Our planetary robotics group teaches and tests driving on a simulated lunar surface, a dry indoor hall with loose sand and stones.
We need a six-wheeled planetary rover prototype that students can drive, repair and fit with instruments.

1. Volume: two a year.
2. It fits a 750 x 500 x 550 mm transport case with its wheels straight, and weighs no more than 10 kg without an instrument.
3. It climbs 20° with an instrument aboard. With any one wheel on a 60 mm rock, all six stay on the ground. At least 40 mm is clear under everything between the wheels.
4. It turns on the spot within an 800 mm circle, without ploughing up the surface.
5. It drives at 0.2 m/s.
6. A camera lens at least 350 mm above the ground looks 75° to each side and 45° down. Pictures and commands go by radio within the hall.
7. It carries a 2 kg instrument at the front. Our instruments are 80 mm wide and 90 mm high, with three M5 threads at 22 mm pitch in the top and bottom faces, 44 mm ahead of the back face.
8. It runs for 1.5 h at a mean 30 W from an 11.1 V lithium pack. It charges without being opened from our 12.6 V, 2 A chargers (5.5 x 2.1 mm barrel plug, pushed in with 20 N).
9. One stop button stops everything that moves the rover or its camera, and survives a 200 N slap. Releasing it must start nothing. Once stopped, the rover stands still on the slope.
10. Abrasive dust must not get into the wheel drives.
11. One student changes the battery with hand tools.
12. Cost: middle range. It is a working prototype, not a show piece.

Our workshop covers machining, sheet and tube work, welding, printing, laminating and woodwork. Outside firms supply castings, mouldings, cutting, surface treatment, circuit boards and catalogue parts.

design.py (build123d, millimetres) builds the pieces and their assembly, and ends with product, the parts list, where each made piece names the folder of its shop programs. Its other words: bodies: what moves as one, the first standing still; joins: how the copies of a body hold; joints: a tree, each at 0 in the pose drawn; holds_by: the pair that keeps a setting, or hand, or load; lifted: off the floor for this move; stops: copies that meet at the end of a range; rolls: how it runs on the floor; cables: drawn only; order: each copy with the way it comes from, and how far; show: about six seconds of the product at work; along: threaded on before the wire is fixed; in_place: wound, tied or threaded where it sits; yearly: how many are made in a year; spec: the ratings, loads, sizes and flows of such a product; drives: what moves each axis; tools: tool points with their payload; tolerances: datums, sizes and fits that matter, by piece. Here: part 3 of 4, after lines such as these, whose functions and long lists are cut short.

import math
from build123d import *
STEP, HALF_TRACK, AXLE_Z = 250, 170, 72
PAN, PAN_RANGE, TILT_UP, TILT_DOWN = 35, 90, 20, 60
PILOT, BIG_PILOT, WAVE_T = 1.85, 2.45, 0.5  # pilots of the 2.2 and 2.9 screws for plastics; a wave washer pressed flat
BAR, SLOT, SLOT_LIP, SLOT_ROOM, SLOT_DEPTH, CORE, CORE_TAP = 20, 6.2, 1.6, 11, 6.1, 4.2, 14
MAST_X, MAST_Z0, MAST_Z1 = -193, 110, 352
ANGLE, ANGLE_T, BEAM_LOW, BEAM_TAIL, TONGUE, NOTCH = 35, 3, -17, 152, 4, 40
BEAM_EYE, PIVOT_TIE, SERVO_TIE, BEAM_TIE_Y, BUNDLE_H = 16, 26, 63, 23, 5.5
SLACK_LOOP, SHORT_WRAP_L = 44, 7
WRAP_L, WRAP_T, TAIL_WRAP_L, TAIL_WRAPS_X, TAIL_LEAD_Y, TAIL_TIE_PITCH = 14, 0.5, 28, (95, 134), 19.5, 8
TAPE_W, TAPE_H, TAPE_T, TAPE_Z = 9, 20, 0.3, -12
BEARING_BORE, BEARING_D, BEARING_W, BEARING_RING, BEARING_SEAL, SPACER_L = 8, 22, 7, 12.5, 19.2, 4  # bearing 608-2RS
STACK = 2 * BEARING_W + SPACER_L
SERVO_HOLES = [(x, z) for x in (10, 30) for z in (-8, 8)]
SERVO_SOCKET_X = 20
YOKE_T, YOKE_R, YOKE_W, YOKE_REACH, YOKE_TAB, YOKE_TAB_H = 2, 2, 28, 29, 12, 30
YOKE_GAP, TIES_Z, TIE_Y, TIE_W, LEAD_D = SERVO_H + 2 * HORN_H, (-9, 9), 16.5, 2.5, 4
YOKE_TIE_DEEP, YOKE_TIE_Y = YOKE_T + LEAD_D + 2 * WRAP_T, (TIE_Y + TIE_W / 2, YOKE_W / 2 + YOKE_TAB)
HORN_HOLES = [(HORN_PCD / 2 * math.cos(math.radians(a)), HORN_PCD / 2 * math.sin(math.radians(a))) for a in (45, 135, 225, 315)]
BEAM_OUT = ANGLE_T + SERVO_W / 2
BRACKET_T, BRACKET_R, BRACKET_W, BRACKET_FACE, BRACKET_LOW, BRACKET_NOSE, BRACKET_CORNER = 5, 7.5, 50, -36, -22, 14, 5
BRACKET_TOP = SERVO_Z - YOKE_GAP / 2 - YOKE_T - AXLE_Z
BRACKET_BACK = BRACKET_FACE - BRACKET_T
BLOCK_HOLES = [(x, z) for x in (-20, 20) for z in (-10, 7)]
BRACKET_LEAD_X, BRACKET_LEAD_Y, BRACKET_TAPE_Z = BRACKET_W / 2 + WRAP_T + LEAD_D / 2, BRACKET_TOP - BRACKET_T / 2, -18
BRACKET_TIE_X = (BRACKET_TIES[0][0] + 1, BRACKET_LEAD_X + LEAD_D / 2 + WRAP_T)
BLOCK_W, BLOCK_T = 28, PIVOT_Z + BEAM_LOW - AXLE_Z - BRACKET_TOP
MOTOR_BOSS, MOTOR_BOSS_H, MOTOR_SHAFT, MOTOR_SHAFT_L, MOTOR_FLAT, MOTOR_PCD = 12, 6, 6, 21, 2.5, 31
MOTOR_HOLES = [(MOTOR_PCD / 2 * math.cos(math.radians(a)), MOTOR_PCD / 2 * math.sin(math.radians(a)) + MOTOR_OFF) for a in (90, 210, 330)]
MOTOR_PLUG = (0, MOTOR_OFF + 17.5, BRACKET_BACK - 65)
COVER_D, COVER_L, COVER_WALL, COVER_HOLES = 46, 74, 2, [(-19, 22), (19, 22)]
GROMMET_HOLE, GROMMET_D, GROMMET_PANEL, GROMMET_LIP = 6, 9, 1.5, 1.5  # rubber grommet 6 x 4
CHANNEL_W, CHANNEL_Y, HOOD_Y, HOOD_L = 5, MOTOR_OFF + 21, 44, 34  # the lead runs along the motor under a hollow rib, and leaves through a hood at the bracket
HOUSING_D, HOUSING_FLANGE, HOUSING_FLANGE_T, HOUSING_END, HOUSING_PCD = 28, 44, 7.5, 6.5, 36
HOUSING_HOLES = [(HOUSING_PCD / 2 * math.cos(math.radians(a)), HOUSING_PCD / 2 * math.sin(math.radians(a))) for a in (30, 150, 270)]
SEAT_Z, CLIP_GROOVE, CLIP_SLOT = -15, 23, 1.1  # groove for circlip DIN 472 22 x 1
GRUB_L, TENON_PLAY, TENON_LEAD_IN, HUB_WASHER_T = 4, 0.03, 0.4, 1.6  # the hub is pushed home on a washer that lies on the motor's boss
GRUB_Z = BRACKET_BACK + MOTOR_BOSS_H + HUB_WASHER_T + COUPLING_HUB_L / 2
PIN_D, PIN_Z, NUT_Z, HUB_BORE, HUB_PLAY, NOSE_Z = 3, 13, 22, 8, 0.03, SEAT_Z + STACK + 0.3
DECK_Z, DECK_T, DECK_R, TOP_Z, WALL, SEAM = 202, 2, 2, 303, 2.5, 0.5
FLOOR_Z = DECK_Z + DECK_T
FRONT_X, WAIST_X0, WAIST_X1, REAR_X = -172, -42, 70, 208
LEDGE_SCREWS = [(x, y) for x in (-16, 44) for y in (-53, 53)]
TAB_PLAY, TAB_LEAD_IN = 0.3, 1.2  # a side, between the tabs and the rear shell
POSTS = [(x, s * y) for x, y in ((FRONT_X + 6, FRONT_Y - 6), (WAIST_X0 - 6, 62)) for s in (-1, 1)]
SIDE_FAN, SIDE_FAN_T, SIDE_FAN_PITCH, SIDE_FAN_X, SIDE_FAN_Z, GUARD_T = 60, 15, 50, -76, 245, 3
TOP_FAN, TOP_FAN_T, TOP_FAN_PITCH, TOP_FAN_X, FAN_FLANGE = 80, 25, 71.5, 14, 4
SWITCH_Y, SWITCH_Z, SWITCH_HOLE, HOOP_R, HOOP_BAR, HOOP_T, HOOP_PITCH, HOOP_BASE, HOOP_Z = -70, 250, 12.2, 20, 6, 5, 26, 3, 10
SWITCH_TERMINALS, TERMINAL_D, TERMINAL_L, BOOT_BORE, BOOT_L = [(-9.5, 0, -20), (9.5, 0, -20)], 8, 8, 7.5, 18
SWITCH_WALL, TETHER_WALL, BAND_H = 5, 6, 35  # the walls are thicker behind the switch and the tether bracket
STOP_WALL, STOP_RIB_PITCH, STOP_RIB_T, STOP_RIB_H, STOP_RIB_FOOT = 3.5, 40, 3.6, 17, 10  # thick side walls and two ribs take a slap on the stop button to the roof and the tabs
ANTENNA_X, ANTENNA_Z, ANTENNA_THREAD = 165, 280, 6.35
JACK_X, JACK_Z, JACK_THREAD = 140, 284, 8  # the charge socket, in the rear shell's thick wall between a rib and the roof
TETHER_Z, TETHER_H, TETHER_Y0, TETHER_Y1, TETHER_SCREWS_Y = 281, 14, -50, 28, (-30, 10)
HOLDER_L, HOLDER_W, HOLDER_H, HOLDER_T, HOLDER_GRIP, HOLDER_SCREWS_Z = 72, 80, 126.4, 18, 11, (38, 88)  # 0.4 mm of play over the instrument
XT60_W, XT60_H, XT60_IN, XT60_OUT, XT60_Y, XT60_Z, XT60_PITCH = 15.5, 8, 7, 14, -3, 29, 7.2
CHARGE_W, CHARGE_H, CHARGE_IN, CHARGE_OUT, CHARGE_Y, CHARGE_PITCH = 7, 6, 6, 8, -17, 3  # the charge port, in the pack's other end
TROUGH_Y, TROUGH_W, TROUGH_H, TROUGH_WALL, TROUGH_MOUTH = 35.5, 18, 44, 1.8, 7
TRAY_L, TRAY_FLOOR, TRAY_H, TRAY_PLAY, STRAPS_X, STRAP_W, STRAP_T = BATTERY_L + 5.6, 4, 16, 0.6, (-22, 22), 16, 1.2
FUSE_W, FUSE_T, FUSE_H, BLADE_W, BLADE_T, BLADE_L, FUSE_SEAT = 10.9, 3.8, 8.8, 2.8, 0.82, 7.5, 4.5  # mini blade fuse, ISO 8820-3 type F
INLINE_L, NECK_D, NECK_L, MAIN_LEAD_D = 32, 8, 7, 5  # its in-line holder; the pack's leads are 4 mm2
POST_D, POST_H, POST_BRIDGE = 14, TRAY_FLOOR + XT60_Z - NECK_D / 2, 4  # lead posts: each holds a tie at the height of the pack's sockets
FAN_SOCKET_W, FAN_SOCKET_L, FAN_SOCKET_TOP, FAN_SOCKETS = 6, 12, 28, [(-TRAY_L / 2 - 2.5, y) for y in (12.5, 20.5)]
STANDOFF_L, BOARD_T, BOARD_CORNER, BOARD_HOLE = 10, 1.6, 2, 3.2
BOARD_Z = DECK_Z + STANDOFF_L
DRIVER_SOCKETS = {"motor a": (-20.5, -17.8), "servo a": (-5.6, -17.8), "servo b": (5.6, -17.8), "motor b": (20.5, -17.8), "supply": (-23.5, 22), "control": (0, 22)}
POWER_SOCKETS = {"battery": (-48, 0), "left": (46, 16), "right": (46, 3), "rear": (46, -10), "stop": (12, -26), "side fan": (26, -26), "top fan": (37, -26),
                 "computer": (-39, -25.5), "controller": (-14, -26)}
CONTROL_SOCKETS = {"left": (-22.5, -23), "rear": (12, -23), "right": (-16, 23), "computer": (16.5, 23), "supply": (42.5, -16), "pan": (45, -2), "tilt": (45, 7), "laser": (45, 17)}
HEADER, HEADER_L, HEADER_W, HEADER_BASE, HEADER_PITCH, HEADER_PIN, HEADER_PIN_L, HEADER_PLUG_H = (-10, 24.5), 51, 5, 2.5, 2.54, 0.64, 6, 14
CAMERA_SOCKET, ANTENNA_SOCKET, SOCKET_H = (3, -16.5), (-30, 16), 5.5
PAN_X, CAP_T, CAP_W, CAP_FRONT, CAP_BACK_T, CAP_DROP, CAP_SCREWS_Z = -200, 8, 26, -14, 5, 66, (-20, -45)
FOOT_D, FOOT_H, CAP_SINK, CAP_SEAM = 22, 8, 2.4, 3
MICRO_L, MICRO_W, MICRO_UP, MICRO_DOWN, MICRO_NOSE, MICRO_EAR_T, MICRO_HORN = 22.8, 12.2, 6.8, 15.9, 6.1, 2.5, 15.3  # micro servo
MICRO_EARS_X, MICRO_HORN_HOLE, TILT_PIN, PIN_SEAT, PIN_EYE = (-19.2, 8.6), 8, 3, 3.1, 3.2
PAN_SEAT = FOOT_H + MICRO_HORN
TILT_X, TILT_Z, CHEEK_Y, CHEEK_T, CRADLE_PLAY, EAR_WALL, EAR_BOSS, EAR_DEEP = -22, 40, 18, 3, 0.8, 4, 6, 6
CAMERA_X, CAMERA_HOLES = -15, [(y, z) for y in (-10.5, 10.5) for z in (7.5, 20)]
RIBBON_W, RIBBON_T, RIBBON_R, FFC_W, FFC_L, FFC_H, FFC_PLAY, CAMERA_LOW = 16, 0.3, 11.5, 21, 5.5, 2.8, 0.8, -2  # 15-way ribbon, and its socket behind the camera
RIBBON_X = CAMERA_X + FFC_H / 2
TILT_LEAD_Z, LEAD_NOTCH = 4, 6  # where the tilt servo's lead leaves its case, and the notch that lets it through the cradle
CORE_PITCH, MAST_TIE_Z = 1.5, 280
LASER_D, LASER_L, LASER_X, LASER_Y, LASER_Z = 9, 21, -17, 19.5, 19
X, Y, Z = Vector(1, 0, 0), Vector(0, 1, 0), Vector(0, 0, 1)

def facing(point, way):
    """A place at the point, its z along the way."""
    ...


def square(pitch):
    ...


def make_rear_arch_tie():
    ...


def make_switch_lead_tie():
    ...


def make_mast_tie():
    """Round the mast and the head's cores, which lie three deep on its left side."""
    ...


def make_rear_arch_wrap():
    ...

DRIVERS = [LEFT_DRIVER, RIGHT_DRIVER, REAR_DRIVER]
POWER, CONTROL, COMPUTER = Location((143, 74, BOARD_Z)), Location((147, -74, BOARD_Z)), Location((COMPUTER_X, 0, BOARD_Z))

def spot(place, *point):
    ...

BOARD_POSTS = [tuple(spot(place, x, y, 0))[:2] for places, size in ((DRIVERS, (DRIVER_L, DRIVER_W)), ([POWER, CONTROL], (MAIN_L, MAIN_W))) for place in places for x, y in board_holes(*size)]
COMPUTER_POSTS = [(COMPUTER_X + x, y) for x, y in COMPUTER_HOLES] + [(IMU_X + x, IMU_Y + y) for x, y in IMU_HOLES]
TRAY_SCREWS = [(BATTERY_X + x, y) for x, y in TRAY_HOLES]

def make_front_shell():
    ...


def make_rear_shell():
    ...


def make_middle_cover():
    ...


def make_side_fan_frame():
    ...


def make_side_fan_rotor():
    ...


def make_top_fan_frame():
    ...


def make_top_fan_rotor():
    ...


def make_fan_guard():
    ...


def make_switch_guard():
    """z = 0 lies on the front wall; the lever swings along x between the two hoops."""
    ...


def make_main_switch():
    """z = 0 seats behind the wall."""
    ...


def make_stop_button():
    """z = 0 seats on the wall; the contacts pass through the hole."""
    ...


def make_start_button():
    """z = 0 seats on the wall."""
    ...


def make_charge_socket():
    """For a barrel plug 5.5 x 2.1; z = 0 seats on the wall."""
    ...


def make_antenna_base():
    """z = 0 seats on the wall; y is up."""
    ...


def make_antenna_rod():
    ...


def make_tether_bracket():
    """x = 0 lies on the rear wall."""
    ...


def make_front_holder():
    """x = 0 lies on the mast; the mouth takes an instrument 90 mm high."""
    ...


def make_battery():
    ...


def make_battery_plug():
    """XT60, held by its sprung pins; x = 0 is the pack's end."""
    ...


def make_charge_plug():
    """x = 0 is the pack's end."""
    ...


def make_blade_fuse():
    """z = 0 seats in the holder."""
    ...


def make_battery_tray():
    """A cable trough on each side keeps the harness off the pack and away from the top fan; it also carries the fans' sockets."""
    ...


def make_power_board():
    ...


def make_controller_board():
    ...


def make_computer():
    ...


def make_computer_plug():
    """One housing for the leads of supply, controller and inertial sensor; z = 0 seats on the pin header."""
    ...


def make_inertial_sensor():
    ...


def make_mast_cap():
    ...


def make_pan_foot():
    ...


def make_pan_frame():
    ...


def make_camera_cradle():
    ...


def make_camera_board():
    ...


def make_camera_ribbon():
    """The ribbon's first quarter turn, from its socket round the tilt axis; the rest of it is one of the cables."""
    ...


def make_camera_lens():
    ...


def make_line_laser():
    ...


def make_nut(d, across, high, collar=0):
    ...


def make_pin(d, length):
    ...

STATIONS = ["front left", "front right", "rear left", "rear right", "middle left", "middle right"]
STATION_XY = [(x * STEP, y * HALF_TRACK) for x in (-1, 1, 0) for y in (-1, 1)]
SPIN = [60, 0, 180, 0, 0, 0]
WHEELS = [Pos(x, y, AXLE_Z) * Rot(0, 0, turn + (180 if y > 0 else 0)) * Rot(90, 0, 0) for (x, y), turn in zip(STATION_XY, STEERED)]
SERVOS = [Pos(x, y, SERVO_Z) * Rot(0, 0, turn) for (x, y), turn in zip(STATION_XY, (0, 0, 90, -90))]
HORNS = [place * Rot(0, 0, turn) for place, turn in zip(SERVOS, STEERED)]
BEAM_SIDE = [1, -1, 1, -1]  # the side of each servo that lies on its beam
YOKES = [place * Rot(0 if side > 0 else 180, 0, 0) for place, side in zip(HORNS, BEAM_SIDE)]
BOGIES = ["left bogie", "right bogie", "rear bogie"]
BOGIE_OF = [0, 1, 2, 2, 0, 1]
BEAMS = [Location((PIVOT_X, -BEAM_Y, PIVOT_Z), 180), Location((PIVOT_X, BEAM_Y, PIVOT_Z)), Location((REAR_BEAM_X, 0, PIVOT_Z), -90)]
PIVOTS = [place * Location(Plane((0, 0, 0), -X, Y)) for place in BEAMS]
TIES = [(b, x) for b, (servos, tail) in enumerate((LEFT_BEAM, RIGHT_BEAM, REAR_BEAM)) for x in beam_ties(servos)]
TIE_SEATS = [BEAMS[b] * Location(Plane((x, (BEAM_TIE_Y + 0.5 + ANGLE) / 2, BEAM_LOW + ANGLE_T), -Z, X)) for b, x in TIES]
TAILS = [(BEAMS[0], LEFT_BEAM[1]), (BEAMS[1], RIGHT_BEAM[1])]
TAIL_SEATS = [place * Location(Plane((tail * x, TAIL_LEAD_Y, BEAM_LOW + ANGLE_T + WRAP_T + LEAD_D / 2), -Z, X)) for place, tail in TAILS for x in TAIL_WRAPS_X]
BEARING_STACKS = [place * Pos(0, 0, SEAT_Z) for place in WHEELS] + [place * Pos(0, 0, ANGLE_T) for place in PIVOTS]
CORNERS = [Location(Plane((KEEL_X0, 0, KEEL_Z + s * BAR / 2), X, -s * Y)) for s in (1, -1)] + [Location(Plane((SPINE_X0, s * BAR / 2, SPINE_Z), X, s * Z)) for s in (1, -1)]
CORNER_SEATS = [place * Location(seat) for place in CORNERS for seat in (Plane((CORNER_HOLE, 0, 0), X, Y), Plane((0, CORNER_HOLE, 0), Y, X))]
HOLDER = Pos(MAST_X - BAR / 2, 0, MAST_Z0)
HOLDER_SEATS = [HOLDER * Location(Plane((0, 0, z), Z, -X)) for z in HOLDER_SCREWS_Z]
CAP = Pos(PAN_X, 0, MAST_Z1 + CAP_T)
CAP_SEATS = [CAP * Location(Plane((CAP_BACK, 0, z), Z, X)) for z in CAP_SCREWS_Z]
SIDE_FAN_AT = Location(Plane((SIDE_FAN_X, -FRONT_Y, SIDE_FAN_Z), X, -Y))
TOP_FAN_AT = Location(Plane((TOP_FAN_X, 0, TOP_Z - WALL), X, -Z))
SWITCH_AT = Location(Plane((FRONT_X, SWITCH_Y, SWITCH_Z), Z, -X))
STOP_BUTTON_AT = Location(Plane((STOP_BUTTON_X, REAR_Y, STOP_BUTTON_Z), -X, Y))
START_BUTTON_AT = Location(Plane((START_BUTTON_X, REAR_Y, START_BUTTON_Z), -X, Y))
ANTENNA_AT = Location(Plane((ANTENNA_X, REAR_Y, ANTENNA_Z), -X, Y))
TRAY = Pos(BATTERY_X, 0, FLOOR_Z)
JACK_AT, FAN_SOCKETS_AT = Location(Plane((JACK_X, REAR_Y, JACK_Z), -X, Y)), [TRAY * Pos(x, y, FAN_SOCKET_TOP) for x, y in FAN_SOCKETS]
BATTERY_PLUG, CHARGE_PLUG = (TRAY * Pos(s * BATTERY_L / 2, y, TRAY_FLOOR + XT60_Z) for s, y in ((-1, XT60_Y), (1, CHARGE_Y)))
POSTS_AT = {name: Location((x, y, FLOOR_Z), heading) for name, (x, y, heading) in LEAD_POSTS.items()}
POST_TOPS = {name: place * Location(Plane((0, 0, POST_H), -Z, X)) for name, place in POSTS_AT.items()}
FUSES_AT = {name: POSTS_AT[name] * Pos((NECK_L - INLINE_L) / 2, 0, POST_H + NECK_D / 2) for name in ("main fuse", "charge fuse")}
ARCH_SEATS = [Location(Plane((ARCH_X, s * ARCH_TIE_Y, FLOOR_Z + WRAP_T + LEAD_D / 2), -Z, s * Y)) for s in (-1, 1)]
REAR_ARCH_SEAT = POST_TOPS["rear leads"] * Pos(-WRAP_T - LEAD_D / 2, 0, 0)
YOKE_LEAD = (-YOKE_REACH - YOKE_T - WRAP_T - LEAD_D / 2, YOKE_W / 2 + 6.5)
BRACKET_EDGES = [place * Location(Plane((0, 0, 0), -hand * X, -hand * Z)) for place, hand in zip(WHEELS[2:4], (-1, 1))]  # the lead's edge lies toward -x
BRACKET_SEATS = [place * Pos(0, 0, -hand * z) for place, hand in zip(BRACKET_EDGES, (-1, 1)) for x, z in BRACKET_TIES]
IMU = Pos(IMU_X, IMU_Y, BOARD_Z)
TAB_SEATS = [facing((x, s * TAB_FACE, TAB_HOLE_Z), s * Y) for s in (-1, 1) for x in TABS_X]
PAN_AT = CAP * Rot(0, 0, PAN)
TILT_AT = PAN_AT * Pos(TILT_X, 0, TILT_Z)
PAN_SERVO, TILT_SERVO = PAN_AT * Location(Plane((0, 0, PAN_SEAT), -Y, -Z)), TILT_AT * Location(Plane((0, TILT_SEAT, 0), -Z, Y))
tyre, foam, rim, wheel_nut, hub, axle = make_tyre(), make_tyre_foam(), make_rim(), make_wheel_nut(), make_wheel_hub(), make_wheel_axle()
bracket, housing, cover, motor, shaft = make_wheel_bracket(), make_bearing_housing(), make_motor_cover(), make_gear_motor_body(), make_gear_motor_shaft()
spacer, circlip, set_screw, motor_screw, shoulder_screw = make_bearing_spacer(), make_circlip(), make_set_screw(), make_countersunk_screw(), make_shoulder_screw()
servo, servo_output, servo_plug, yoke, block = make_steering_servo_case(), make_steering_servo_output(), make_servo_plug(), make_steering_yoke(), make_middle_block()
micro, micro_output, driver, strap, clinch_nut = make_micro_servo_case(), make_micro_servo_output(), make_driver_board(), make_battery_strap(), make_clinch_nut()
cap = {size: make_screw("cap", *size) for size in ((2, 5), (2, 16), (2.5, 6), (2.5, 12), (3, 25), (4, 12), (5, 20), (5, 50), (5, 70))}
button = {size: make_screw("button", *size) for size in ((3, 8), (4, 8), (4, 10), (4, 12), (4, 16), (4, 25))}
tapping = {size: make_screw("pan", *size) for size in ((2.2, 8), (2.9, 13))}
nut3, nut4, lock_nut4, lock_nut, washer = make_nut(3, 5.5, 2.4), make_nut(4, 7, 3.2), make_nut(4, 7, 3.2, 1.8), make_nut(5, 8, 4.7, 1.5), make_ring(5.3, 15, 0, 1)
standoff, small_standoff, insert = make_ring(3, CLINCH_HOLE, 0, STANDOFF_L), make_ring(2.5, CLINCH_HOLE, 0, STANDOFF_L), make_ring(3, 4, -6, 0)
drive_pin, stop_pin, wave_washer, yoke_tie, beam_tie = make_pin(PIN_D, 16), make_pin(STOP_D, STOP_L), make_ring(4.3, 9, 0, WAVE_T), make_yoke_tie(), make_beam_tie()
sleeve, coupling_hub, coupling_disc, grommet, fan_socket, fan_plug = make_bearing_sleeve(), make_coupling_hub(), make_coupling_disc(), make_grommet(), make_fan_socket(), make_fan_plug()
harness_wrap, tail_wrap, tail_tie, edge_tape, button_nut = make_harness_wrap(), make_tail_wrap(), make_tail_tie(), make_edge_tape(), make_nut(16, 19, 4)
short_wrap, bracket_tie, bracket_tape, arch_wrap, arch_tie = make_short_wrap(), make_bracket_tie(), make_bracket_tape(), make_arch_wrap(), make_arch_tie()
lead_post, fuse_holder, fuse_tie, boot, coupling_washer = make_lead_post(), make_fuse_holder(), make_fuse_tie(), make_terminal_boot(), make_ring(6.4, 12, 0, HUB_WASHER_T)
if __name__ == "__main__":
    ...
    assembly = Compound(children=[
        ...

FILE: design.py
        *[place * Pos(0, 0, BEARING_W) * sleeve for place in BEARING_STACKS],  # Bearing sleeve
        *[place * Pos(0, 0, BEARING_W) * spacer for place in BEARING_STACKS[6:]],  # Bearing spacer
        *[place * servo for place in SERVOS],  # Steering servo case
        *[place * servo_output for place in HORNS],  # Steering servo output
        *[place * Rot(180 if side > 0 else 0, 0, 0) * servo_plug for place, side in zip(SERVOS, BEAM_SIDE)],  # Servo plug
        *[place * facing((x, side * BEAM_OUT, z), side * Y) * button[3, 8] for place, side in zip(SERVOS, BEAM_SIDE) for x, z in SERVO_HOLES],  # Servo screw
        *[place * yoke for place in YOKES],  # Steering yoke
        *[place * Pos(-YOKE_REACH - YOKE_TIE_DEEP / 2, sum(YOKE_TIE_Y) / 2, z) * yoke_tie for place in YOKES for z in TIES_Z],  # Yoke tie
        *[place * Pos(*YOKE_LEAD, z) * short_wrap for place in YOKES for z in TIES_Z],  # Short wrap
        *[seat * Pos(-BRACKET_LEAD_X, BRACKET_LEAD_Y, 0) * short_wrap for seat in BRACKET_SEATS],  # Short wrap
        *[seat * Pos(-sum(BRACKET_TIE_X) / 2, BRACKET_LEAD_Y, 0) * bracket_tie for seat in BRACKET_SEATS],  # Bracket tie
        *[place * Location(Plane((hand * BRACKET_W / 2, BRACKET_LEAD_Y, BRACKET_TAPE_Z), hand * X, Z)) * bracket_tape for place, hand in zip(WHEELS[2:4], (-1, 1))],  # Bracket tape
        *[seat * Pos((ANGLE_T - BUNDLE_H) / 2, 0, 0) * beam_tie for seat in TIE_SEATS],  # Beam tie
        *[seat * Pos(-BUNDLE_H / 2, 0, 0) * harness_wrap for seat in TIE_SEATS],  # Harness wrap
        *[seat * Pos(ANGLE_T / 2, 0, 0) * tail_tie for seat in TAIL_SEATS[::2]],  # Tail tie
        *[seat * tail_wrap for seat in TAIL_SEATS],  # Tail wrap
        *[place * Location((tail * BEAM_TAIL, ANGLE_T / 2, TAPE_Z), 90 - 90 * tail) * edge_tape for place, tail in TAILS],  # Edge tape
        *[place * Pos(x, y, YOKE_GAP / 2 + YOKE_T) * cap[2.5, 6] for place in HORNS for x, y in HORN_HOLES],  # Idler screw
        *[place * facing((x, y, -YOKE_GAP / 2 - YOKE_T - BRACKET_T), -Z) * cap[2.5, 12] for place in HORNS for x, y in HORN_HOLES],  # Horn screw
        *[place * Pos(0, BRACKET_TOP + BLOCK_T, 0) * Rot(90, 0, 0) * block for place in WHEELS[4:]],  # Middle block
        *[place * facing((x, BRACKET_TOP + BLOCK_T + ANGLE_T, z), Y) * button[4, 16] for place in WHEELS[4:] for x, z in BLOCK_HOLES],  # Block screw
        *[place * bracket for place in WHEELS],  # Wheel bracket
        *[place * Pos(0, 0, BRACKET_BACK) * motor for place in WHEELS],  # Gear motor body
        *[place * Pos(0, 0, BRACKET_BACK) * shaft for place in WHEELS],  # Gear motor shaft
        *[place * Pos(x, y, BRACKET_FACE - 0.04) * motor_screw for place in WHEELS for x, y in MOTOR_HOLES],  # Motor screw
        *[place * Pos(0, 0, BRACKET_BACK) * cover for place in WHEELS],  # Motor cover
        *[place * facing((0, HOOD_Y, BRACKET_BACK - GROMMET_D / 2), Y) * grommet for place in WHEELS],  # Grommet
        *[place * Pos(x, y, BRACKET_FACE) * tapping[2.9, 13] for place in WHEELS for x, y in COVER_HOLES],  # Motor cover screw
        *[place * housing for place in WHEELS],  # Bearing housing
        *[place * Pos(x, y, BRACKET_FACE + HOUSING_FLANGE_T) * cap[4, 12] for place in WHEELS for x, y in HOUSING_HOLES],  # Housing screw
        *[place * Pos(0, 0, SEAT_Z + STACK + 0.05) * circlip for place in WHEELS],  # Circlip
        *[place * axle for place in WHEELS],  # Wheel axle
        *[place * Pos(0, 0, BRACKET_BACK + MOTOR_BOSS_H) * coupling_washer for place in WHEELS],  # Coupling washer
        *[place * coupling_hub for place in WHEELS],  # Coupling hub
        *[place * coupling_disc for place in WHEELS],  # Coupling disc
        *[place * facing((0, -MOTOR_FLAT - GRUB_L, GRUB_Z), -Y) * set_screw for place in WHEELS],  # Set screw
        *[place * hub for place in WHEELS],  # Wheel hub
        *[place * facing((0, -8, PIN_Z), Y) * drive_pin for place in WHEELS],  # Drive pin
        *[place * Rot(0, 0, spin) * rim for place, spin in zip(WHEELS, SPIN)],  # Rim
        *[place * foam for place in WHEELS],  # Tyre foam
        *[place * tyre for place in WHEELS],  # Tyre
        *[place * Pos(0, 0, NUT_Z) * wheel_nut for place in WHEELS],  # Wheel nut
        *[Pos(x, y, DECK_Z) * standoff for x, y in BOARD_POSTS],  # Board standoff
        *[Pos(x, y, DECK_Z) * small_standoff for x, y in COMPUTER_POSTS],  # Computer standoff
        *[facing((x, y, DECK_Z), -Z) * clinch_nut for x, y in TRAY_SCREWS + LEDGE_SCREWS],  # Clinch nut
        *[seat * facing((0, 0, -DECK_T), -Z) * clinch_nut for seat in TAB_SEATS],  # Clinch nut
        *[place * driver for place in DRIVERS],  # Driver board
        POWER * make_power_board(),  # Power board-1
        CONTROL * make_controller_board(),  # Controller board-1
        COMPUTER * make_computer(),  # Computer-1
        COMPUTER * Pos(*HEADER, BOARD_T + HEADER_BASE) * make_computer_plug(),  # Computer plug-1
        IMU * make_inertial_sensor(),  # Inertial sensor-1
        *[Pos(x, y, BOARD_Z + BOARD_T) * button[3, 8] for x, y in BOARD_POSTS],  # Board screw
        *[Pos(x, y, BOARD_Z + BOARD_T) * cap[2.5, 6] for x, y in COMPUTER_POSTS],  # Computer screw
        TRAY * make_battery_tray(),  # Battery tray-1
        TRAY * Pos(0, 0, TRAY_FLOOR) * make_battery(),  # Battery-1
        BATTERY_PLUG * make_battery_plug(),  # Battery plug-1
        CHARGE_PLUG * make_charge_plug(),  # Charge plug-1
        *[place * lead_post for place in POSTS_AT.values()],  # Lead post
        *[place * facing((0, 0, -DECK_T), -Z) * tapping[2.9, 13] for place in POSTS_AT.values()],  # Lead post screw
        *[place * fuse_holder for place in FUSES_AT.values()],  # Fuse holder
        FUSES_AT["main fuse"] * Pos(0, 0, FUSE_SEAT) * make_blade_fuse(),  # Main fuse-1
        FUSES_AT["charge fuse"] * Pos(0, 0, FUSE_SEAT) * make_blade_fuse(),  # Charge fuse-1
        *[POST_TOPS[name] * Pos((POST_BRIDGE - NECK_D) / 2, 0, 0) * fuse_tie for name in FUSES_AT],  # Fuse tie
        POST_TOPS["switch lead"] * Pos((POST_BRIDGE - MAIN_LEAD_D) / 2, 0, 0) * make_switch_lead_tie(),  # Switch lead tie-1
        *[seat * Pos(0, 0, WRAP_L / 2 - 2) * arch_wrap for seat in ARCH_SEATS],  # Arch wrap
        *[seat * Pos(DECK_T / 2, 0, 0) * arch_tie for seat in ARCH_SEATS],  # Arch tie
        REAR_ARCH_SEAT * make_rear_arch_wrap(),  # Rear arch wrap-1
        REAR_ARCH_SEAT * Pos(POST_BRIDGE / 2, 0, 0) * make_rear_arch_tie(),  # Rear arch tie-1
        *[TRAY * Pos(x, 0, 0) * strap for x in STRAPS_X],  # Battery strap
        JACK_AT * make_charge_socket(),  # Charge socket-1
        JACK_AT * facing((0, 0, -STOP_WALL), -Z) * make_nut(JACK_THREAD, 11, 2),  # Charge socket nut-1
        *[place * fan_socket for place in FAN_SOCKETS_AT],  # Fan socket
        *[place * fan_plug for place in FAN_SOCKETS_AT],  # Fan plug

        *[Pos(x, y, FLOOR_Z + TRAY_FLOOR) * button[3, 8] for x, y in TRAY_SCREWS],  # Tray screw
        Rot(0, 0, -90) * make_front_shell(),  # Front shell-1
        Pos(0, 0, 0) * make_middle_cover(),  # Middle cover-1
        Rot(0, 0, -90) * make_rear_shell(),  # Rear shell-1
        *[facing((x, y, FLOOR_Z), -Z) * insert for x, y in POSTS],  # Shell insert
        *[facing((x, y, DECK_Z), -Z) * button[3, 8] for x, y in POSTS],  # Shell screw
        *[Pos(x, y, FLOOR_Z + WALL) * button[3, 8] for x, y in LEDGE_SCREWS],  # Shell screw
        *[seat * Pos(0, 0, TAB_PLAY + STOP_WALL) * button[3, 8] for seat in TAB_SEATS],  # Shell screw
        SIDE_FAN_AT * Pos(0, 0, -WALL - SIDE_FAN_T) * make_side_fan_frame(),  # Side fan frame-1
        SIDE_FAN_AT * Pos(0, 0, -WALL - SIDE_FAN_T) * make_side_fan_rotor(),  # Side fan rotor-1
        SIDE_FAN_AT * make_fan_guard(),  # Fan guard-1
        *[SIDE_FAN_AT * Pos(x, y, GUARD_T) * button[4, 25] for x, y in square(SIDE_FAN_PITCH)],  # Side fan screw
        *[SIDE_FAN_AT * facing((x, y, -WALL - SIDE_FAN_T), -Z) * nut4 for x, y in square(SIDE_FAN_PITCH)],  # Side fan nut
        TOP_FAN_AT * make_top_fan_frame(),  # Top fan frame-1
        TOP_FAN_AT * make_top_fan_rotor(),  # Top fan rotor-1
        *[TOP_FAN_AT * facing((x, y, -WALL), -Z) * button[4, 12] for x, y in square(TOP_FAN_PITCH)],  # Top fan screw
        *[TOP_FAN_AT * Pos(x, y, FAN_FLANGE) * lock_nut4 for x, y in square(TOP_FAN_PITCH)],  # Top fan nut
        SWITCH_AT * make_switch_guard(),  # Switch guard-1
        SWITCH_AT * Pos(0, 0, -SWITCH_WALL) * make_main_switch(),  # Main switch-1
        *[SWITCH_AT * Pos(x, y, z - SWITCH_WALL) * boot for x, y, z in SWITCH_TERMINALS],  # Terminal boot
        SWITCH_AT * Pos(0, 0, HOOP_BASE) * make_nut(12, 14, 2.5),  # Main switch nut-1
        STOP_BUTTON_AT * make_stop_button(),  # Emergency stop button-1
        STOP_BUTTON_AT * facing((0, 0, -STOP_WALL), -Z) * button_nut,  # Stop button nut-1
        START_BUTTON_AT * make_start_button(),  # Start button-1
        START_BUTTON_AT * facing((0, 0, -STOP_WALL), -Z) * button_nut,  # Start button nut-1
        ANTENNA_AT * make_antenna_base(),  # Antenna base-1
        ANTENNA_AT * make_antenna_rod(),  # Antenna rod-1
        ANTENNA_AT * facing((0, 0, -STOP_WALL), -Z) * make_nut(ANTENNA_THREAD, 8, 2),  # Antenna nut-1
        Pos(REAR_X, 0, TETHER_Z) * make_tether_bracket(),  # Tether bracket-1
        *[facing((REAR_X - TETHER_WALL, y, TETHER_Z), -X) * tapping[2.9, 13] for y in TETHER_SCREWS_Y],  # Tether bracket screw
        HOLDER * make_front_holder(),  # Front holder-1
        *[seat * Pos(0, 0, HOLDER_GRIP) * wave_washer for seat in HOLDER_SEATS],  # Wave washer
        *[seat * Pos(0, 0, HOLDER_GRIP + WAVE_T) * button[4, 16] for seat in HOLDER_SEATS],  # Holder screw
        CAP * make_mast_cap(),  # Mast cap-1
        *[seat * Pos(0, 0, CAP_BACK_T) * wave_washer for seat in CAP_SEATS],  # Wave washer
        *[seat * Pos(0, 0, CAP_BACK_T + WAVE_T) * button[4, 10] for seat in CAP_SEATS],  # Mast cap screw
        Location(Plane((MAST_X, -1.5 * CORE_PITCH, MAST_TIE_Z), Y, Z)) * make_mast_tie(),  # Mast tie-1
        CAP * make_pan_foot(),  # Pan foot-1
        *[CAP * facing((s * MICRO_HORN_HOLE, 0, CAP_SINK - CAP_T), -Z) * cap[2, 16] for s in (-1, 1)],  # Pan horn screw
        *[place * micro for place in (PAN_SERVO, TILT_SERVO)],  # Micro servo case
        *[place * micro_output for place in (PAN_SERVO * Rot(0, 0, PAN), TILT_SERVO)],  # Micro servo output
        *[place * Pos(x, 0, MICRO_EAR_T) * tapping[2.2, 8] for place in (PAN_SERVO, TILT_SERVO) for x in MICRO_EARS_X],  # Micro servo screw
        PAN_AT * make_pan_frame(),  # Pan frame-1
        *[TILT_AT * facing((s * MICRO_HORN_HOLE, CHEEK_Y + CHEEK_T, 0), Y) * cap[2, 5] for s in (-1, 1)],  # Tilt horn screw
        TILT_AT * facing((0, -CHEEK_Y - CHEEK_T, 0), Y) * make_pin(TILT_PIN, 6),  # Tilt pin-1
        TILT_AT * make_camera_cradle(),  # Camera cradle-1
        TILT_AT * make_camera_board(),  # Camera board-1
        TILT_AT * make_camera_lens(),  # Camera lens-1
        TILT_AT * make_camera_ribbon(),  # Camera ribbon-1
        *[TILT_AT * facing((CAMERA_X - 1, y, z), -X) * tapping[2.2, 8] for y, z in CAMERA_HOLES],  # Camera screw
        TILT_AT * facing((LASER_X, LASER_Y, LASER_Z), -X) * make_line_laser(),  # Line laser-1
    ])


# ================================================================ the product
def some(name, *numbers):
    return [f"{name}-{n}" for n in numbers]


def share(name, index, each=1):
    """The copies of a piece that belong to one station or bogie."""
    return some(name, *range(index * each + 1, (index + 1) * each + 1))


def shares(index, counts):
    return [copy for name, each in counts.items() for copy in share(name, index, each)]


def first(name, count):
    return share(name, 0, count)


def way(place, direction):
    return [round(v, 5) for v in spot(place, *direction) - place.position]


def put(copies, direction=None, travel=40, place=Location()):
    copies = [copies] if isinstance(copies, str) else copies
    return {"put": copies, "from": way(place, direction), "travel": travel} if direction else {"put": copies}


def group(name, steps, direction, travel, place=Location()):
    return [{"group": name, "steps": steps}, put("@" + name, direction, travel, place)]


def made(name, material, finish, **more):
    return {name: {"folder": name.lower().replace(" ", "_"), "material": material, "finish": finish, **more}}


def bought(name, what, material=None, finish=None, grams=None, threads=None):
    entries = {"bought": what, "material": material, "finish": finish, "grams": grams, "threads": threads}
    return {name: {key: value for key, value in entries.items() if value}}


def thread(d, pitch, start, end, male=False):
    return {"male": male, "d": d, "pitch": pitch, "from": list(start), "to": list(end)}


BEAM_COPIES = ["Left beam-1", "Right beam-1", "Rear beam-1"]
CARRIER = {"Wheel bracket": 1, "Gear motor body": 1, "Motor screw": 3, "Motor cover": 1, "Grommet": 1, "Motor cover screw": 2, "Bearing housing": 1, "Housing screw": 3, "Circlip": 1, "Bearing outer ring": 2}
WHEEL = {"Gear motor shaft": 1, "Coupling washer": 1, "Coupling hub": 1, "Coupling disc": 1, "Set screw": 1, "Wheel axle": 1, "Bearing inner ring": 2, "Bearing sleeve": 1, "Wheel hub": 1, "Drive pin": 1,
         "Rim": 1, "Tyre foam": 1, "Tyre": 1, "Wheel nut": 1}
KNUCKLE = {"Steering servo output": 1, "Steering yoke": 1, "Yoke tie": 2, "Short wrap": 2, "Idler screw": 4, "Horn screw": 4}


def knuckle_copies(i):
    on_bracket = shares(i - 2, {"Bracket tie": 2, "Bracket tape": 1}) + share("Short wrap", i + 2, 2) if i > 1 else []
    return shares(i, KNUCKLE) + shares(i, CARRIER) + on_bracket


def bogie_copies(b):
    copies = [BEAM_COPIES[b], *shares(b, {"Pivot hub": 1, "Hub screw": 2, "Hub nut": 2, "Bearing spacer": 1}), *share("Bearing outer ring", 6 + b, 2)]
    copies += [f"{name}-{n}" for name in ("Beam tie", "Harness wrap") for n, (on, x) in enumerate(TIES, 1) if on == b]
    copies += shares(b, {"Tail tie": 1, "Tail wrap": 2, "Edge tape": 1}) if b < 2 else []
    for i in (i for i in range(6) if BOGIE_OF[i] == b):
        copies += shares(i, {"Steering servo case": 1, "Servo plug": 1, "Servo screw": 4}) if i < 4 else shares(i - 4, {"Middle block": 1, "Block screw": 4}) + shares(i, CARRIER)
    return copies


def bearing(stack, which):
    return some("Bearing inner ring", 2 * stack + which) + some("Bearing outer ring", 2 * stack + which)


def station_steps(i):
    at, own = WHEELS[i], lambda name, each=1: share(name, i, each)
    if i < 4:
        steps = [put(own("Steering servo case") + own("Steering servo output"), -X, 60, SERVOS[i]), put(own("Servo screw", 4), BEAM_SIDE[i] * Y, 20, SERVOS[i]),
                 put(own("Servo plug"), -BEAM_SIDE[i] * Y, 20, SERVOS[i]), put(own("Steering yoke"), -X, 60, HORNS[i]), put(own("Idler screw", 4), Z, 20),
                 put(own("Wheel bracket"), -Z, 30), put(own("Horn screw", 4), -Z, 20), *([put(share("Bracket tape", i - 2), -X, 12, BRACKET_EDGES[i - 2])] if i > 1 else [])]
    else:
        steps = [put(share("Middle block", i - 4), -Z, 20), put(own("Wheel bracket"), -Z, 30), put(share("Block screw", i - 4, 4), Z, 30)]
    axle = [put(own("Wheel axle")), put(bearing(i, 1), Z, 50, at), put(own("Bearing sleeve"), Z, 50, at), put(bearing(i, 2), Z, 50, at), put(own("Bearing housing"), -Z, 50, at),
            put(own("Circlip"), Z, 40, at), put(own("Wheel hub"), Z, 40, at), put(own("Drive pin"), Y, 30, at)]
    return [*steps, put(own("Gear motor body") + own("Gear motor shaft"), -Z, 30, at), put(own("Motor screw", 3), Z, 15, at), put(own("Coupling washer"), Z, 20, at),
            put(own("Coupling hub") + own("Coupling disc"), Z, 20, at), put(own("Set screw"), -Y, 20, at), *group(STATIONS[i] + " axle", axle, Z, 40, at), put(own("Housing screw", 3), Z, 70, at),
            *group(STATIONS[i] + " cover", [put(own("Motor cover")), put(own("Grommet"), Z, 12, at)], -Z, 80, at), put(own("Motor cover screw", 2), Z, 20, at)]


def bogie_steps(b):
    at = PIVOTS[b]
    hub = [put(share("Pivot hub", b)), put(bearing(6 + b, 2), -Z, 25, at), put(share("Bearing spacer", b), -Z, 20, at), put(share("Bearing sleeve", 6 + b), -Z, 20, at), put(bearing(6 + b, 1), -Z, 15, at)]
    steps = [put(BEAM_COPIES[b]), *([put(share("Edge tape", b), X, 12)] if b < 2 else []), *group(BOGIES[b] + " hub", hub, Z, 40, at), put(share("Hub screw", b, 2), Z, 40, at), put(share("Hub nut", b, 2), -Z, 15, at)]
    steps += [step for i in range(6) if BOGIE_OF[i] == b for step in station_steps(i)]
    plate = [put(share("Pivot plate", b)), put(share("Stop pin", b, 2), Z, 20, at)]
    return [*group(BOGIES[b] + " plate", plate, Z, 20, at), put(share("Pivot plate screw", b), Z, 30, at), *group(BOGIES[b], steps, Z, 60, at), put(share("Pivot axle", b), Z, 45, at)]


def frame_steps():
    mast = [put("Mast-1"), put(some("Slot nut", 2, 18, 19, 20), Z, 250), put(some("Slot nut", 4, 17), -Z, 50)]
    cross = [put("Cross beam-1"), put("Slot nut-6", Y, 120), put("Slot nut-8", -Y, 120)]
    spine = [put("Spine-1"), put(some("Slot nut", 5, 7), -X, 30)]
    plate = [put("Base plate-1"), put(some("Clinch nut", 9, 10), Y, 10), put(some("Clinch nut", 11, 12), -Y, 10), put(first("Board standoff", 20) + first("Computer standoff", 6) + first("Clinch nut", 8), -Z, 20),
             put(first("Lead post", 4), Z, 10), put(first("Lead post screw", 4), -Z, 20)]
    corner = lambda k: [put(share("Corner bracket", k), X + Y, 20, CORNERS[k]), *[put(share("Corner screw", n), Z, 9, CORNER_SEATS[n]) for n in (2 * k, 2 * k + 1)]]
    bearers = [step for k in range(4) for step in group(f"bearer {k + 1}", [put(share("Bearer", k)), put(some("Slot nut", 9 + 2 * k), -Y, 25), put(some("Slot nut", 10 + 2 * k), Y, 25)], Z, 30)]
    return [put("Keel-1"), put(some("Slot nut", 1, 3), -X, 30), *group("mast", mast, -X, 30), *corner(0), *corner(1), *group("cross beam", cross, Z, 40), *group("spine", spine, Z, 40), *corner(2), *corner(3),
            put("Frame washer-6", Z, 10), put("Frame bolt-3", Z, 60), put("Frame washer-5", -Z, 15), put("Frame nut-5", -Z, 15), *bearers, *group("base plate", plate, Z, 30), 
            put(first("Wave washer", 8), Z, 20), put(first("Plate screw", 8), Z, 20), put(first("Long frame bolt", 2) + some("Frame bolt", 1, 2), Z, 80),
            put(first("Frame washer", 4), -Z, 15), put(first("Frame nut", 4), -Z, 15)]


def electric_steps():
    battery = [put("Battery tray-1"), put(first("Fan socket", 2), Z, 15), put("Battery-1", Z, 70),
               {"put": first("Battery strap", 2), "in_place": "tied"}]
    return [*group("battery", battery, Z, 40), put(first("Tray screw", 4), Z, 50), put([*first("Driver board", 3), "Power board-1", "Controller board-1", "Computer-1", "Inertial sensor-1"], Z, 30),
            put(first("Board screw", 20) + first("Computer screw", 6), Z, 30), put("Computer plug-1", Z, 15), put(first("Fuse holder", 2), Z, 20),
            {"put": first("Arch wrap", 2) + ["Rear arch wrap-1"], "in_place": "wound"}, {"put": first("Arch tie", 2) + first("Fuse tie", 2) + ["Rear arch tie-1", "Switch lead tie-1"], "in_place": "tied"},
            put("Battery plug-1", -X, 9), put("Charge plug-1", X, 7), put(["Main fuse-1", "Charge fuse-1"], Z, 15)]


def shell_steps():
    """The harness is laid and the head plugged in by now; each shell's own leads are long enough to be plugged while it is held up."""
    front = [put("Front shell-1"), put(first("Shell insert", 4), -Z, 15), put(["Side fan frame-1", "Side fan rotor-1"], Y, 20), put("Fan guard-1", -Y, 10), put(first("Side fan screw", 4), -Y, 35),
             put(first("Side fan nut", 4), Y, 14), put("Main switch-1", X, 40), put("Switch guard-1", -X, 40), put("Main switch nut-1", -X, 40),
             put(first("Terminal boot", 2), X, 15)]
    middle = [put("Middle cover-1"), put(["Top fan frame-1", "Top fan rotor-1"], -Z, 100), put(first("Top fan screw", 4), Z, 15),
              *[{"put": some("Top fan nut", n, n + 1), "path": [[0, 0, -7], [side * 40, 0, 0]]} for n, side in ((1, -1), (3, 1))]]
    rear = [put("Rear shell-1"), put("Emergency stop button-1", Y, 40), put("Stop button nut-1", -Y, 35), put("Start button-1", Y, 40), put("Start button nut-1", -Y, 35),
            put("Charge socket-1", Y, 20), put("Charge socket nut-1", -Y, 15),
            put(["Antenna base-1", "Antenna rod-1"], Y, 20), put("Antenna nut-1", -Y, 45), put("Tether bracket-1", X, 15), put(first("Tether bracket screw", 2), -X, 20)]
    return [*group("rear shell", rear, Z, 110), put(some("Shell screw", 9, 10), -Y, 15), put(some("Shell screw", 11, 12), Y, 15),
            *group("front shell", front, Z, 110), put(first("Shell screw", 4), -Z, 15), put(first("Fan plug", 2), Z, 15),
            *group("middle cover", middle, Z, 110), put(share("Shell screw", 1, 4), Z, 15)]


def head_steps():
    servo = lambda n: some("Micro servo case", n) + some("Micro servo output", n)
    cradle = [put("Camera cradle-1"), put(servo(2), Y, 40, TILT_AT), put(some("Micro servo screw", 3, 4), Y, 30, TILT_AT), put(["Camera board-1", "Camera lens-1", "Camera ribbon-1"], -X, 30, TILT_AT),
              put(first("Camera screw", 4), -X, 15, TILT_AT), put("Line laser-1", -X, 30, TILT_AT)]
    head = [put("Pan frame-1"), put(servo(1), -Z, 35), put(some("Micro servo screw", 1, 2), -Z, 25), *group("cradle", cradle, Z, 40), put(first("Tilt horn screw", 2), Y, 15, TILT_AT),
            put("Tilt pin-1", -Y, 15, TILT_AT), put("Pan foot-1", -Z, 15), put("Mast cap-1", -Z, 15), put(first("Pan horn screw", 2), -Z, 75)]
    return [*group("head", head, Z, 70), put(some("Wave washer", 11, 12), X, 10), put(first("Mast cap screw", 2), X, 15),
            put("Front holder-1", -X, 20), put(some("Wave washer", 9, 10), -X, 15), put(first("Holder screw", 2), -X, 25)]


def run(body, corners, radius):
    """Points and directions along straight legs whose corners are bent to the radius."""
    corners = [Vector(c) for c in corners]
    legs = [(b - a).normalized() for a, b in zip(corners, corners[1:])]
    points = [(corners[0], legs[0])]
    for corner, before, after in zip(corners[1:], legs, legs[1:]):
        reach = radius * math.tan(math.radians(before.get_angle(after)) / 2)
        points += [(corner - before * reach, before), (corner + after * reach, after)]
    points.append((corners[-1], legs[-1]))
    return [[body, [round(v, 2) for v in p], [round(v, 3) for v in d]] for k, (p, d) in enumerate(points) if k == 0 or (p - points[k - 1][0]).length > 1]


def tied(body, point, direction):
    return [[body, [round(v, 2) for v in point], [round(v, 3) for v in Vector(direction).normalized()]]]


def cable(d, colour, *runs):
    return {"d": d, "finish": colour + " plastic", "through": [point for part in runs for point in part]}


def s_bend(start, end, heading):
    """Two equal arcs on the frame, from one lane to another."""
    chord = (end - start).normalized()
    return tied("frame", start, heading) + tied("frame", (start + end) / 2, 2 * chord.dot(heading) * chord - heading) + tied("frame", end, heading)


def to_bogie(b, socket, lane):
    """From a lying socket of a driver board to its lane under the tie at the arch, and out toward the beam."""
    plug, out = spot(DRIVERS[b], *DRIVER_SOCKETS[socket], BOARD_T + 3.5), Vector(way(BEAMS[b], Y))
    tie = [*ARCH_SEATS, REAR_ARCH_SEAT][b].position + lane * Vector(way(BEAMS[b], X))
    grip, leave = (tie - out, tie + 12 * out) if b < 2 else (tie - 7 * out, tie + 10 * out)
    over_beam = tied("frame", tie + 19 * out + 2 * Z, out + 0.6 * Z) if b < 2 else []
    return tied("frame", plug + 3 * out, out) + s_bend(plug + 9 * out, grip, out) + tied("frame", leave, out) + over_beam


def to_motor(i, *first):
    """Down behind the bracket, through the grommet and along the cover's channel to the motor's socket."""
    entry = BRACKET_BACK - GROMMET_D / 2
    return [spot(WHEELS[i], *p) for p in (*first, (0, 62, entry), (0, CHANNEL_Y, entry), (0, CHANNEL_Y, MOTOR_PLUG[2] + 12), MOTOR_PLUG)]


def corner_cables(i):
    b, hand = BOGIE_OF[i], math.copysign(1, STATION_XY[i][1])
    axis = (BEAMS[b].inverse() * SERVOS[i]).position.X
    s, end = math.copysign(1, axis), abs(axis)
    along = lambda *points: [spot(BEAMS[b], s * u, v, w) for u, v, w in points]
    side, plug = "ab"[i % 2], end - SERVO_SOCKET_X
    tab = lambda z: spot(YOKES[i], *YOKE_LEAD, z * BEAM_SIDE[i])
    edge = [(BRACKET_LEAD_X * hand, BRACKET_LEAD_Y, z) for z in (13, -50)]  # a rear lead crosses the tread tied to the bracket's edge
    down = [tab(-25), *to_motor(i, *(edge[1:] if i < 2 else edge))]
    on_beam = lambda *points: run(BOGIES[b], along(*points), 13)
    if i < 2:  # a turn of slack stands between a side beam's two ties
        turn = [point for a in (k * math.tau / 4 for k in range(5))
                for point in tied(BOGIES[b], *along((SLACK_LOOP + 12 * math.sin(a), 24.7 + 4.4 * a / math.tau, 0.6 - 12 * math.cos(a))), way(BEAMS[b], (s * math.cos(a), 0.05, math.sin(a))))]
        beam_run = on_beam((7.5, 30, 8), (7.5, 26, -11.4), (SLACK_LOOP - 12, 26, -11.4)) + turn + on_beam((SLACK_LOOP + 10, 29, -11.4), (end - 42, 29, -11.4), (end - 42, 26, 34))
    else:
        beam_run = on_beam((6, 30, 8), (6, 28, -11.4), (end - 42, 28, -11.4), (end - 42, 26, 34))
    motor = cable(LEAD_D, "#dcb48a" if i < 2 else "#d9d2a6", to_bogie(b, "motor " + side, (3.5 if i < 2 else 5) * s), beam_run, run(STATIONS[i] + " knuckle", [tab(36), *down], 3 * LEAD_D))
    bus = cable(3, "white", to_bogie(b, "servo " + side, 0 if i < 2 else 1.5 * s),
                run(BOGIES[b], along((2, 32.5, 8), (2, 32.5, -11.9), (end - 54, 32.5, -11.9), (end - 42, 40.8, -11.9), (plug, 40.8, -24), (plug, 40.8, -7.1)), 9.5))
    return [motor, bus]


def middle_cable(i):
    b = BOGIE_OF[i]
    s = 1 if b else -1
    along = [spot(BEAMS[b], s * u, v, w) for u, v, w in ((2, 29, 8), (2, 29, -11.5), (45, 29, -11.5), (76, TAIL_LEAD_Y, -11.5), (BEAM_TAIL + 14, TAIL_LEAD_Y, -11.5))]
    return cable(LEAD_D, "#6f9c62", to_bogie(b, "motor " + "ba"[b], 3.5 * s), run(BOGIES[b], along + to_motor(i, (-36 * s, 70, -52)), 3 * LEAD_D))


def socket(place, sockets, name, high=9):
    return spot(place, *sockets[name], BOARD_T + high)


def lead(d, colour, *corners):
    return cable(d, colour, run("frame", corners, 3.1 * d))


def rise(point, z):
    """Up from an upright socket."""
    return [point, Vector(point.X, point.Y, z)]


def drop(point, z):
    return rise(point, z)[::-1]


def trough(side, across, z, x0, x1):
    """A lane in the left (-1) or right (1) trough, so far outward from its middle."""
    return [(x, side * (TROUGH_Y + across), z) for x in (x0, x1)]


def head_lead(name, colours, body, place, at, out, layer):
    """Single cores from a part of the head: in one bundle they loop over to the mast, pass its tie, the front arch and the left trough, and part to their socket on the controller board."""
    mast = (MAST_X + 6.5, -BAR / 2 - 1.5 * CORE_PITCH)
    bundle = tied("pan", spot(CAP, 20, -8, 65), X) + tied("frame", (-158, -14, 396), (-0.1, 0, -1)) + run("frame", [
        (-172, -17, 340), (-180, -17, 295), (*mast, MAST_TIE_Z + 6), (*mast, 224), (-167, mast[1], 224), (-153, -28.6, 224), (-84, -28.6, 224), (-68, -28.6, 214), *trough(-1, 0, 214, -50, 80),
        *trough(-1, 0, 224, 100, 140), (180, -TROUGH_Y, 234)], 7)
    cores = []
    for k, colour in enumerate(colours):
        pole = k - (len(colours) - 1) / 2
        start = tied(body, spot(place, *(Vector(at) + CORE_PITCH * pole * Y)), way(place, out))
        beside = [point for on, p, d in bundle for point in tied(on, Vector(p) + CORE_PITCH * (pole * Y + layer * Vector(d).cross(Y).normalized()), d)]
        end = socket(CONTROL, CONTROL_SOCKETS, name) + 2.5 * pole * X
        cores.append(cable(1.4, colour, start, beside, run("frame", [end + Vector(0, 8, 12 + 2 * layer), *drop(end, end.Z + 12 + 2 * layer)], 5)))
    return cores


def camera_ribbon():
    """Round the tilt axis, up beside the cores in a loop that takes the pan, down behind the mast and in by the front arch."""
    down, end = FRONT_X - 2, spot(COMPUTER, *CAMERA_SOCKET, BOARD_T + SOCKET_H)
    return cable(RIBBON_T, "white", tied("tilt", spot(TILT_AT, RIBBON_X + RIBBON_R, 0, CAMERA_LOW - RIBBON_R), way(TILT_AT, X)), tied("pan", spot(PAN_AT, -8.2, 0, TILT_Z - 1), Z),
                 tied("pan", spot(PAN_AT, 14, -3, 62), X), tied("frame", (-160, 2, 396), (-0.1, 0, -1)),
                 run("frame", [(down, 0, 345), (down, 0, 230), (-162, 0, 230), (-134, end.Y, 230), *drop(end, 230)], 6))


def harness():
    power, control = lambda name, high=9: socket(POWER, POWER_SOCKETS, name, high), lambda name, high=9: socket(CONTROL, CONTROL_SOCKETS, name, high)
    driver = lambda b, name, high=9: socket(DRIVERS[b], DRIVER_SOCKETS, name, high)
    pack_plus, pack_minus = (spot(BATTERY_PLUG, -XT60_OUT, s * XT60_PITCH / 2, 0) for s in (-1, 1))
    port_plus, port_minus = (spot(CHARGE_PLUG, CHARGE_OUT, s * CHARGE_PITCH / 2, 0) for s in (-1, 1))
    plus, minus = (power("battery", 16) + s * XT60_PITCH / 2 * Y for s in (1, -1))
    lug_in, lug_out = (spot(SWITCH_AT, x, y, z - SWITCH_WALL - TERMINAL_L) for x, y, z in SWITCH_TERMINALS)
    fuse = lambda name, x: spot(FUSES_AT[name + " fuse"], x, 0, 0)
    post = lambda x: spot(POSTS_AT["switch lead"], x, 0, POST_H + MAIN_LEAD_D / 2)
    header = lambda x: spot(COMPUTER, x, HEADER[1], BOARD_T + HEADER_BASE + HEADER_PLUG_H)
    (side_plug, top_plug), fan_tails = [spot(at, 0, 0, 8) for at in FAN_SOCKETS_AT], [spot(at, 0, 0, -FAN_SOCKET_L) for at in FAN_SOCKETS_AT]
    stop, start, jack, radio = spot(STOP_BUTTON_AT, 0, 0, -32), spot(START_BUTTON_AT, 0, 0, -33), spot(JACK_AT, 0, 0, -13), spot(COMPUTER, *ANTENNA_SOCKET, BOARD_T + 1.5) + 1.5 * X
    inner, outer, pack_z = -3.3, 3.3, pack_plus.Z
    return [
        *[each for i in range(4) for each in corner_cables(i)], middle_cable(4), middle_cable(5),
        # pack, its fuse and the main switch; between their two ties the switch's leads let the front shell be lifted off
        lead(MAIN_LEAD_D, "red", pack_plus, pack_plus - 13 * X, fuse("main", -INLINE_L / 2)),
        lead(MAIN_LEAD_D, "red", fuse("main", INLINE_L / 2), fuse("main", 38), (-116, -60, 252), (-159, -52, 225), (-159, -103, 223), (-110, -103, 223), (-110, SWITCH_Y, lug_in.Z), lug_in),
        lead(MAIN_LEAD_D, "red", lug_out, (-112, SWITCH_Y, lug_out.Z), (-112, -25, 270), (-155, -5, 270), (-155, post(0).Y, 268), post(-18), post(14), *trough(1, outer, pack_z, -48, 82), *drop(plus, 277)),
        lead(MAIN_LEAD_D, "black", pack_minus, pack_minus - 16 * X, *trough(1, inner, pack_z, pack_minus.X - 16, 96), *drop(minus, 257)),
        # charge port, its fuse and the socket, with slack for lifting the rear shell
        lead(2, "red", port_plus, (fuse("charge", 0).X, port_plus.Y, pack_z), fuse("charge", -INLINE_L / 2)),
        lead(2, "red", fuse("charge", INLINE_L / 2), *rise(fuse("charge", 22.5), 288), (JACK_X - 1.5, -30, 288), (JACK_X - 1.5, 60, JACK_Z), jack - 1.5 * X),
        lead(2, "black", port_minus, *rise(port_minus + 6.5 * X, 291), (JACK_X + 1.5, -34, 291), (JACK_X + 1.5, 60, JACK_Z), jack + 1.5 * X),
        # driver boards: supply and control
        lead(4, "red", *rise(driver(0, "supply", 12), 257), (-100, 22, 257), *trough(1, inner, 230, -74, 112), (140, TROUGH_Y + inner, 252), (196, TROUGH_Y + inner, 252), *drop(power("left", 12), 252)),
        lead(4, "red", *rise(driver(1, "supply", 12), 239), (-87, TROUGH_Y + outer, 239), *trough(1, outer, 230, -68, 112), (140, TROUGH_Y + outer, 246), (183, TROUGH_Y + outer, 246), *drop(power("right", 12), 246)),
        lead(4, "red", *rise(driver(2, "supply", 12), 241), *drop(power("rear", 12), 241)),
        lead(4, "grey", *rise(driver(0, "control"), 236), (-109, -TROUGH_Y - outer, 236), *trough(-1, outer, 221, -92, 80), (100, -70, 236), *drop(control("left"), 236)),
        lead(4, "grey", *rise(driver(1, "control"), 240), (-114, -33.5, 240), (-92, -33.5, 221), *trough(-1, inner, 221, -50, 80), (100, -TROUGH_Y - inner, 234), (114, -44, 236), *drop(control("right"), 236)),
        lead(4, "grey", *rise(driver(2, "control"), 247), *drop(control("rear"), 247)),
        # computer, controller, inertial sensor and antenna; no lead crosses the room for plugs before the computer's sockets
        lead(3, "red", *rise(header(-32), 246), (-108, -TROUGH_Y - inner, 246), *trough(-1, inner, 228, -86, 64), (88, -TROUGH_Y - inner, 243), (power("computer").X, -TROUGH_Y - inner, 243), *drop(power("computer", 12), 243)),
        lead(3, "grey", *rise(header(-15), 251), (-109, -TROUGH_Y - outer, 251), *trough(-1, outer, 228, -86, 64), (90, -TROUGH_Y - outer, 244), (145, -TROUGH_Y - outer, 244), *drop(control("computer"), 244)),
        lead(3, "red", *rise(power("controller"), 258), *drop(control("supply"), 258)),
        lead(2, "grey", *rise(spot(IMU, 0, -6.5, BOARD_T + SOCKET_H), 247), *drop(header(10), 247)),
        lead(2, "black", radio, radio + 15 * X, (-114, radio.Y, 218), (-101, 28.5, 218), (-88, 28.5, 218), *trough(1, inner, 224, -70, 99), (99, 5, 232), (99, 5, ANTENNA_Z), (ANTENNA_X, 5, ANTENNA_Z),
             spot(ANTENNA_AT, 0, 0, -9)),
        # stop and start buttons; their lead and the antenna's let the rear shell be lifted off
        lead(3, "yellow", stop, stop - 65 * Y, (135, stop.Y - 65, stop.Z), (135, 75, 262), (power("stop").X, 75, 258), *drop(power("stop"), 258)),
        lead(2, "yellow", stop + 4 * X, stop + Vector(4, -13, 0), (120, 68, start.Z), start - 16 * Y, start),
        # fans; the top fan's slack lies in the front shell, clear of its blades
        lead(2, "black", spot(SIDE_FAN_AT, 0, 29, -WALL - SIDE_FAN_T), (SIDE_FAN_X, -60, SIDE_FAN_Z + 29), (-55, side_plug.Y, 256), *drop(side_plug, 256)),
        lead(2, "black", (TOP_FAN_X - TOP_FAN / 2, 0, 288), (-110, 0, 288), (-110, top_plug.Y, 284), *drop(top_plug, 268)),
        *[lead(2, "black", *rise(tail, 211), (x, tail.Y, 211), *trough(1, across, 211, x, 90), (power(name).X - 16, TROUGH_Y + across, 233), *drop(power(name), 233))
          for name, tail, x, across in zip(("side fan", "top fan"), fan_tails, (-50, -46), (5.2, 2.7))],
        # head
        *head_lead("pan", ("orange", "#d0541e", "brown"), "pan", PAN_AT, (-3, 12, PAN_SEAT + MICRO_DOWN), Z, -1),
        *head_lead("tilt", ("yellow", "orange", "brown"), "tilt", TILT_AT, (MICRO_W / 2, -11, TILT_LEAD_Z), (1, 0, 0.8), 0),
        *head_lead("laser", ("yellow", "orange"), "tilt", TILT_AT, (LASER_X + LASER_L, LASER_Y, LASER_Z), X, 1),
        camera_ribbon(),
    ]


ALUMINIUM, SHEET, PROFILE = "aluminium 6061-T6", "aluminium 5052-H32", "aluminium 6063-T6"
GEAR_MOTOR = "gear motor 37 mm, 12 V, 150:1, 67 rpm, 1 N m, magnetic encoder"
BUS_SERVO = "bus servo 12 V, 3.9 N m stall, steel gears, 12-bit magnetic encoder, with idler"
MICRO_SERVO = "micro servo 13 g, 5 V, metal gears, 0.2 N m, potentiometer, with metal horn"
TRUGGY_WHEEL = "model truggy wheel 144 x 62, 17 mm hexagon, tyre and foam glued on"
BEARING, COUPLING = "ball bearing 608-2RS, 8 x 22 x 7, sealed on both sides", "Oldham coupling 15, 2 N m: one hub with a 6 mm bore, and its acetal disc"

ANTENNA, CAMERA = "hinged antenna 2.4 GHz, 5 dBi, with bulkhead socket and U.FL lead", "camera module 8 megapixel, 25 x 24 mm, 3.3 V 0.8 W, with its 15-way ribbon"
SIDE_FAN_UNIT, TOP_FAN_UNIT = "axial fan 60 x 60 x 15, 12 V 1.6 W", "axial fan 80 x 80 x 25, 12 V 2.2 W"
FASTENERS = {
    "ISO4762 M5x70": ["Long frame bolt"], "ISO4762 M5x50": ["Frame bolt"], "ISO4762 M5x20": ["Pivot plate screw"], "ISO4762 M4x12": ["Housing screw"], "ISO4762 M3x25": ["Hub screw"],
    "ISO4762 M2.5x12": ["Horn screw"], "ISO4762 M2.5x6": ["Idler screw", "Computer screw"], "ISO4762 M2x16": ["Pan horn screw"], "ISO4762 M2x5": ["Tilt horn screw"],
    "ISO7380 M4x25": ["Side fan screw"], "ISO7380 M4x16": ["Block screw", "Holder screw"], "ISO7380 M4x12": ["Top fan screw"], "ISO7380 M4x10": ["Mast cap screw"], "ISO7380 M4x8": ["Corner screw", "Plate screw"],
    "ISO7380 M3x8": ["Servo screw", "Board screw", "Tray screw", "Shell screw"], "ISO10642 M3x8": ["Motor screw"], "ISO4026 M4x4": ["Set screw"],
    "TAPPING 2.9x13": ["Motor cover screw", "Tether bracket screw", "Lead post screw"], "TAPPING 2.2x8": ["Micro servo screw", "Camera screw"],
    "ISO7040 M5": ["Frame nut"], "ISO10511 M4": ["Top fan nut"], "ISO4032 M4": ["Side fan nut"], "DIN137 M4": ["Wave washer"], "ISO4032 M3": ["Hub nut"], "ISO2338 6x18": ["Stop pin"], "ISO2338 3x16": ["Drive pin"], "ISO2338 3x6": ["Tilt pin"],
    "CLINCH M3": ["Clinch nut"], "STANDOFF M3x10": ["Board standoff"], "STANDOFF M2.5x10": ["Computer standoff"], "INSERT M3x6": ["Shell insert"], "JACK 5.5x2.1": ["Charge socket"],
}

BLACK_SCREWS = ("Top fan screw", "Idler screw", "Horn screw", "Set screw", "Mast cap screw", "Pan horn screw", "Tilt horn screw")
DRIVE, SPOT_TURN = 300, math.degrees(math.atan2(STEP, HALF_TRACK))

product = {
    "name": "Six-wheeled planetary rover prototype",
    "yearly": 2,
    "pieces": {
        **{key: value for name in ("Keel", "Cross beam", "Bearer", "Mast", "Left beam", "Right beam", "Rear beam") for key, value in made(name, PROFILE, "aluminium").items()},
        **made("Spine", PROFILE, "black anodised"),
        **made("Base plate", SHEET, "aluminium"),
        **made("Steering yoke", SHEET, "black anodised"),
        **made("Wheel bracket", SHEET, "dark grey anodised"),
        **made("Middle block", SHEET, "black anodised"),
        **made("Pivot hub", ALUMINIUM, "black anodised"),
        **made("Switch guard", ALUMINIUM, "black anodised"),
        **made("Pivot plate", ALUMINIUM, "aluminium"),
        **made("Bearing housing", ALUMINIUM, "aluminium"),
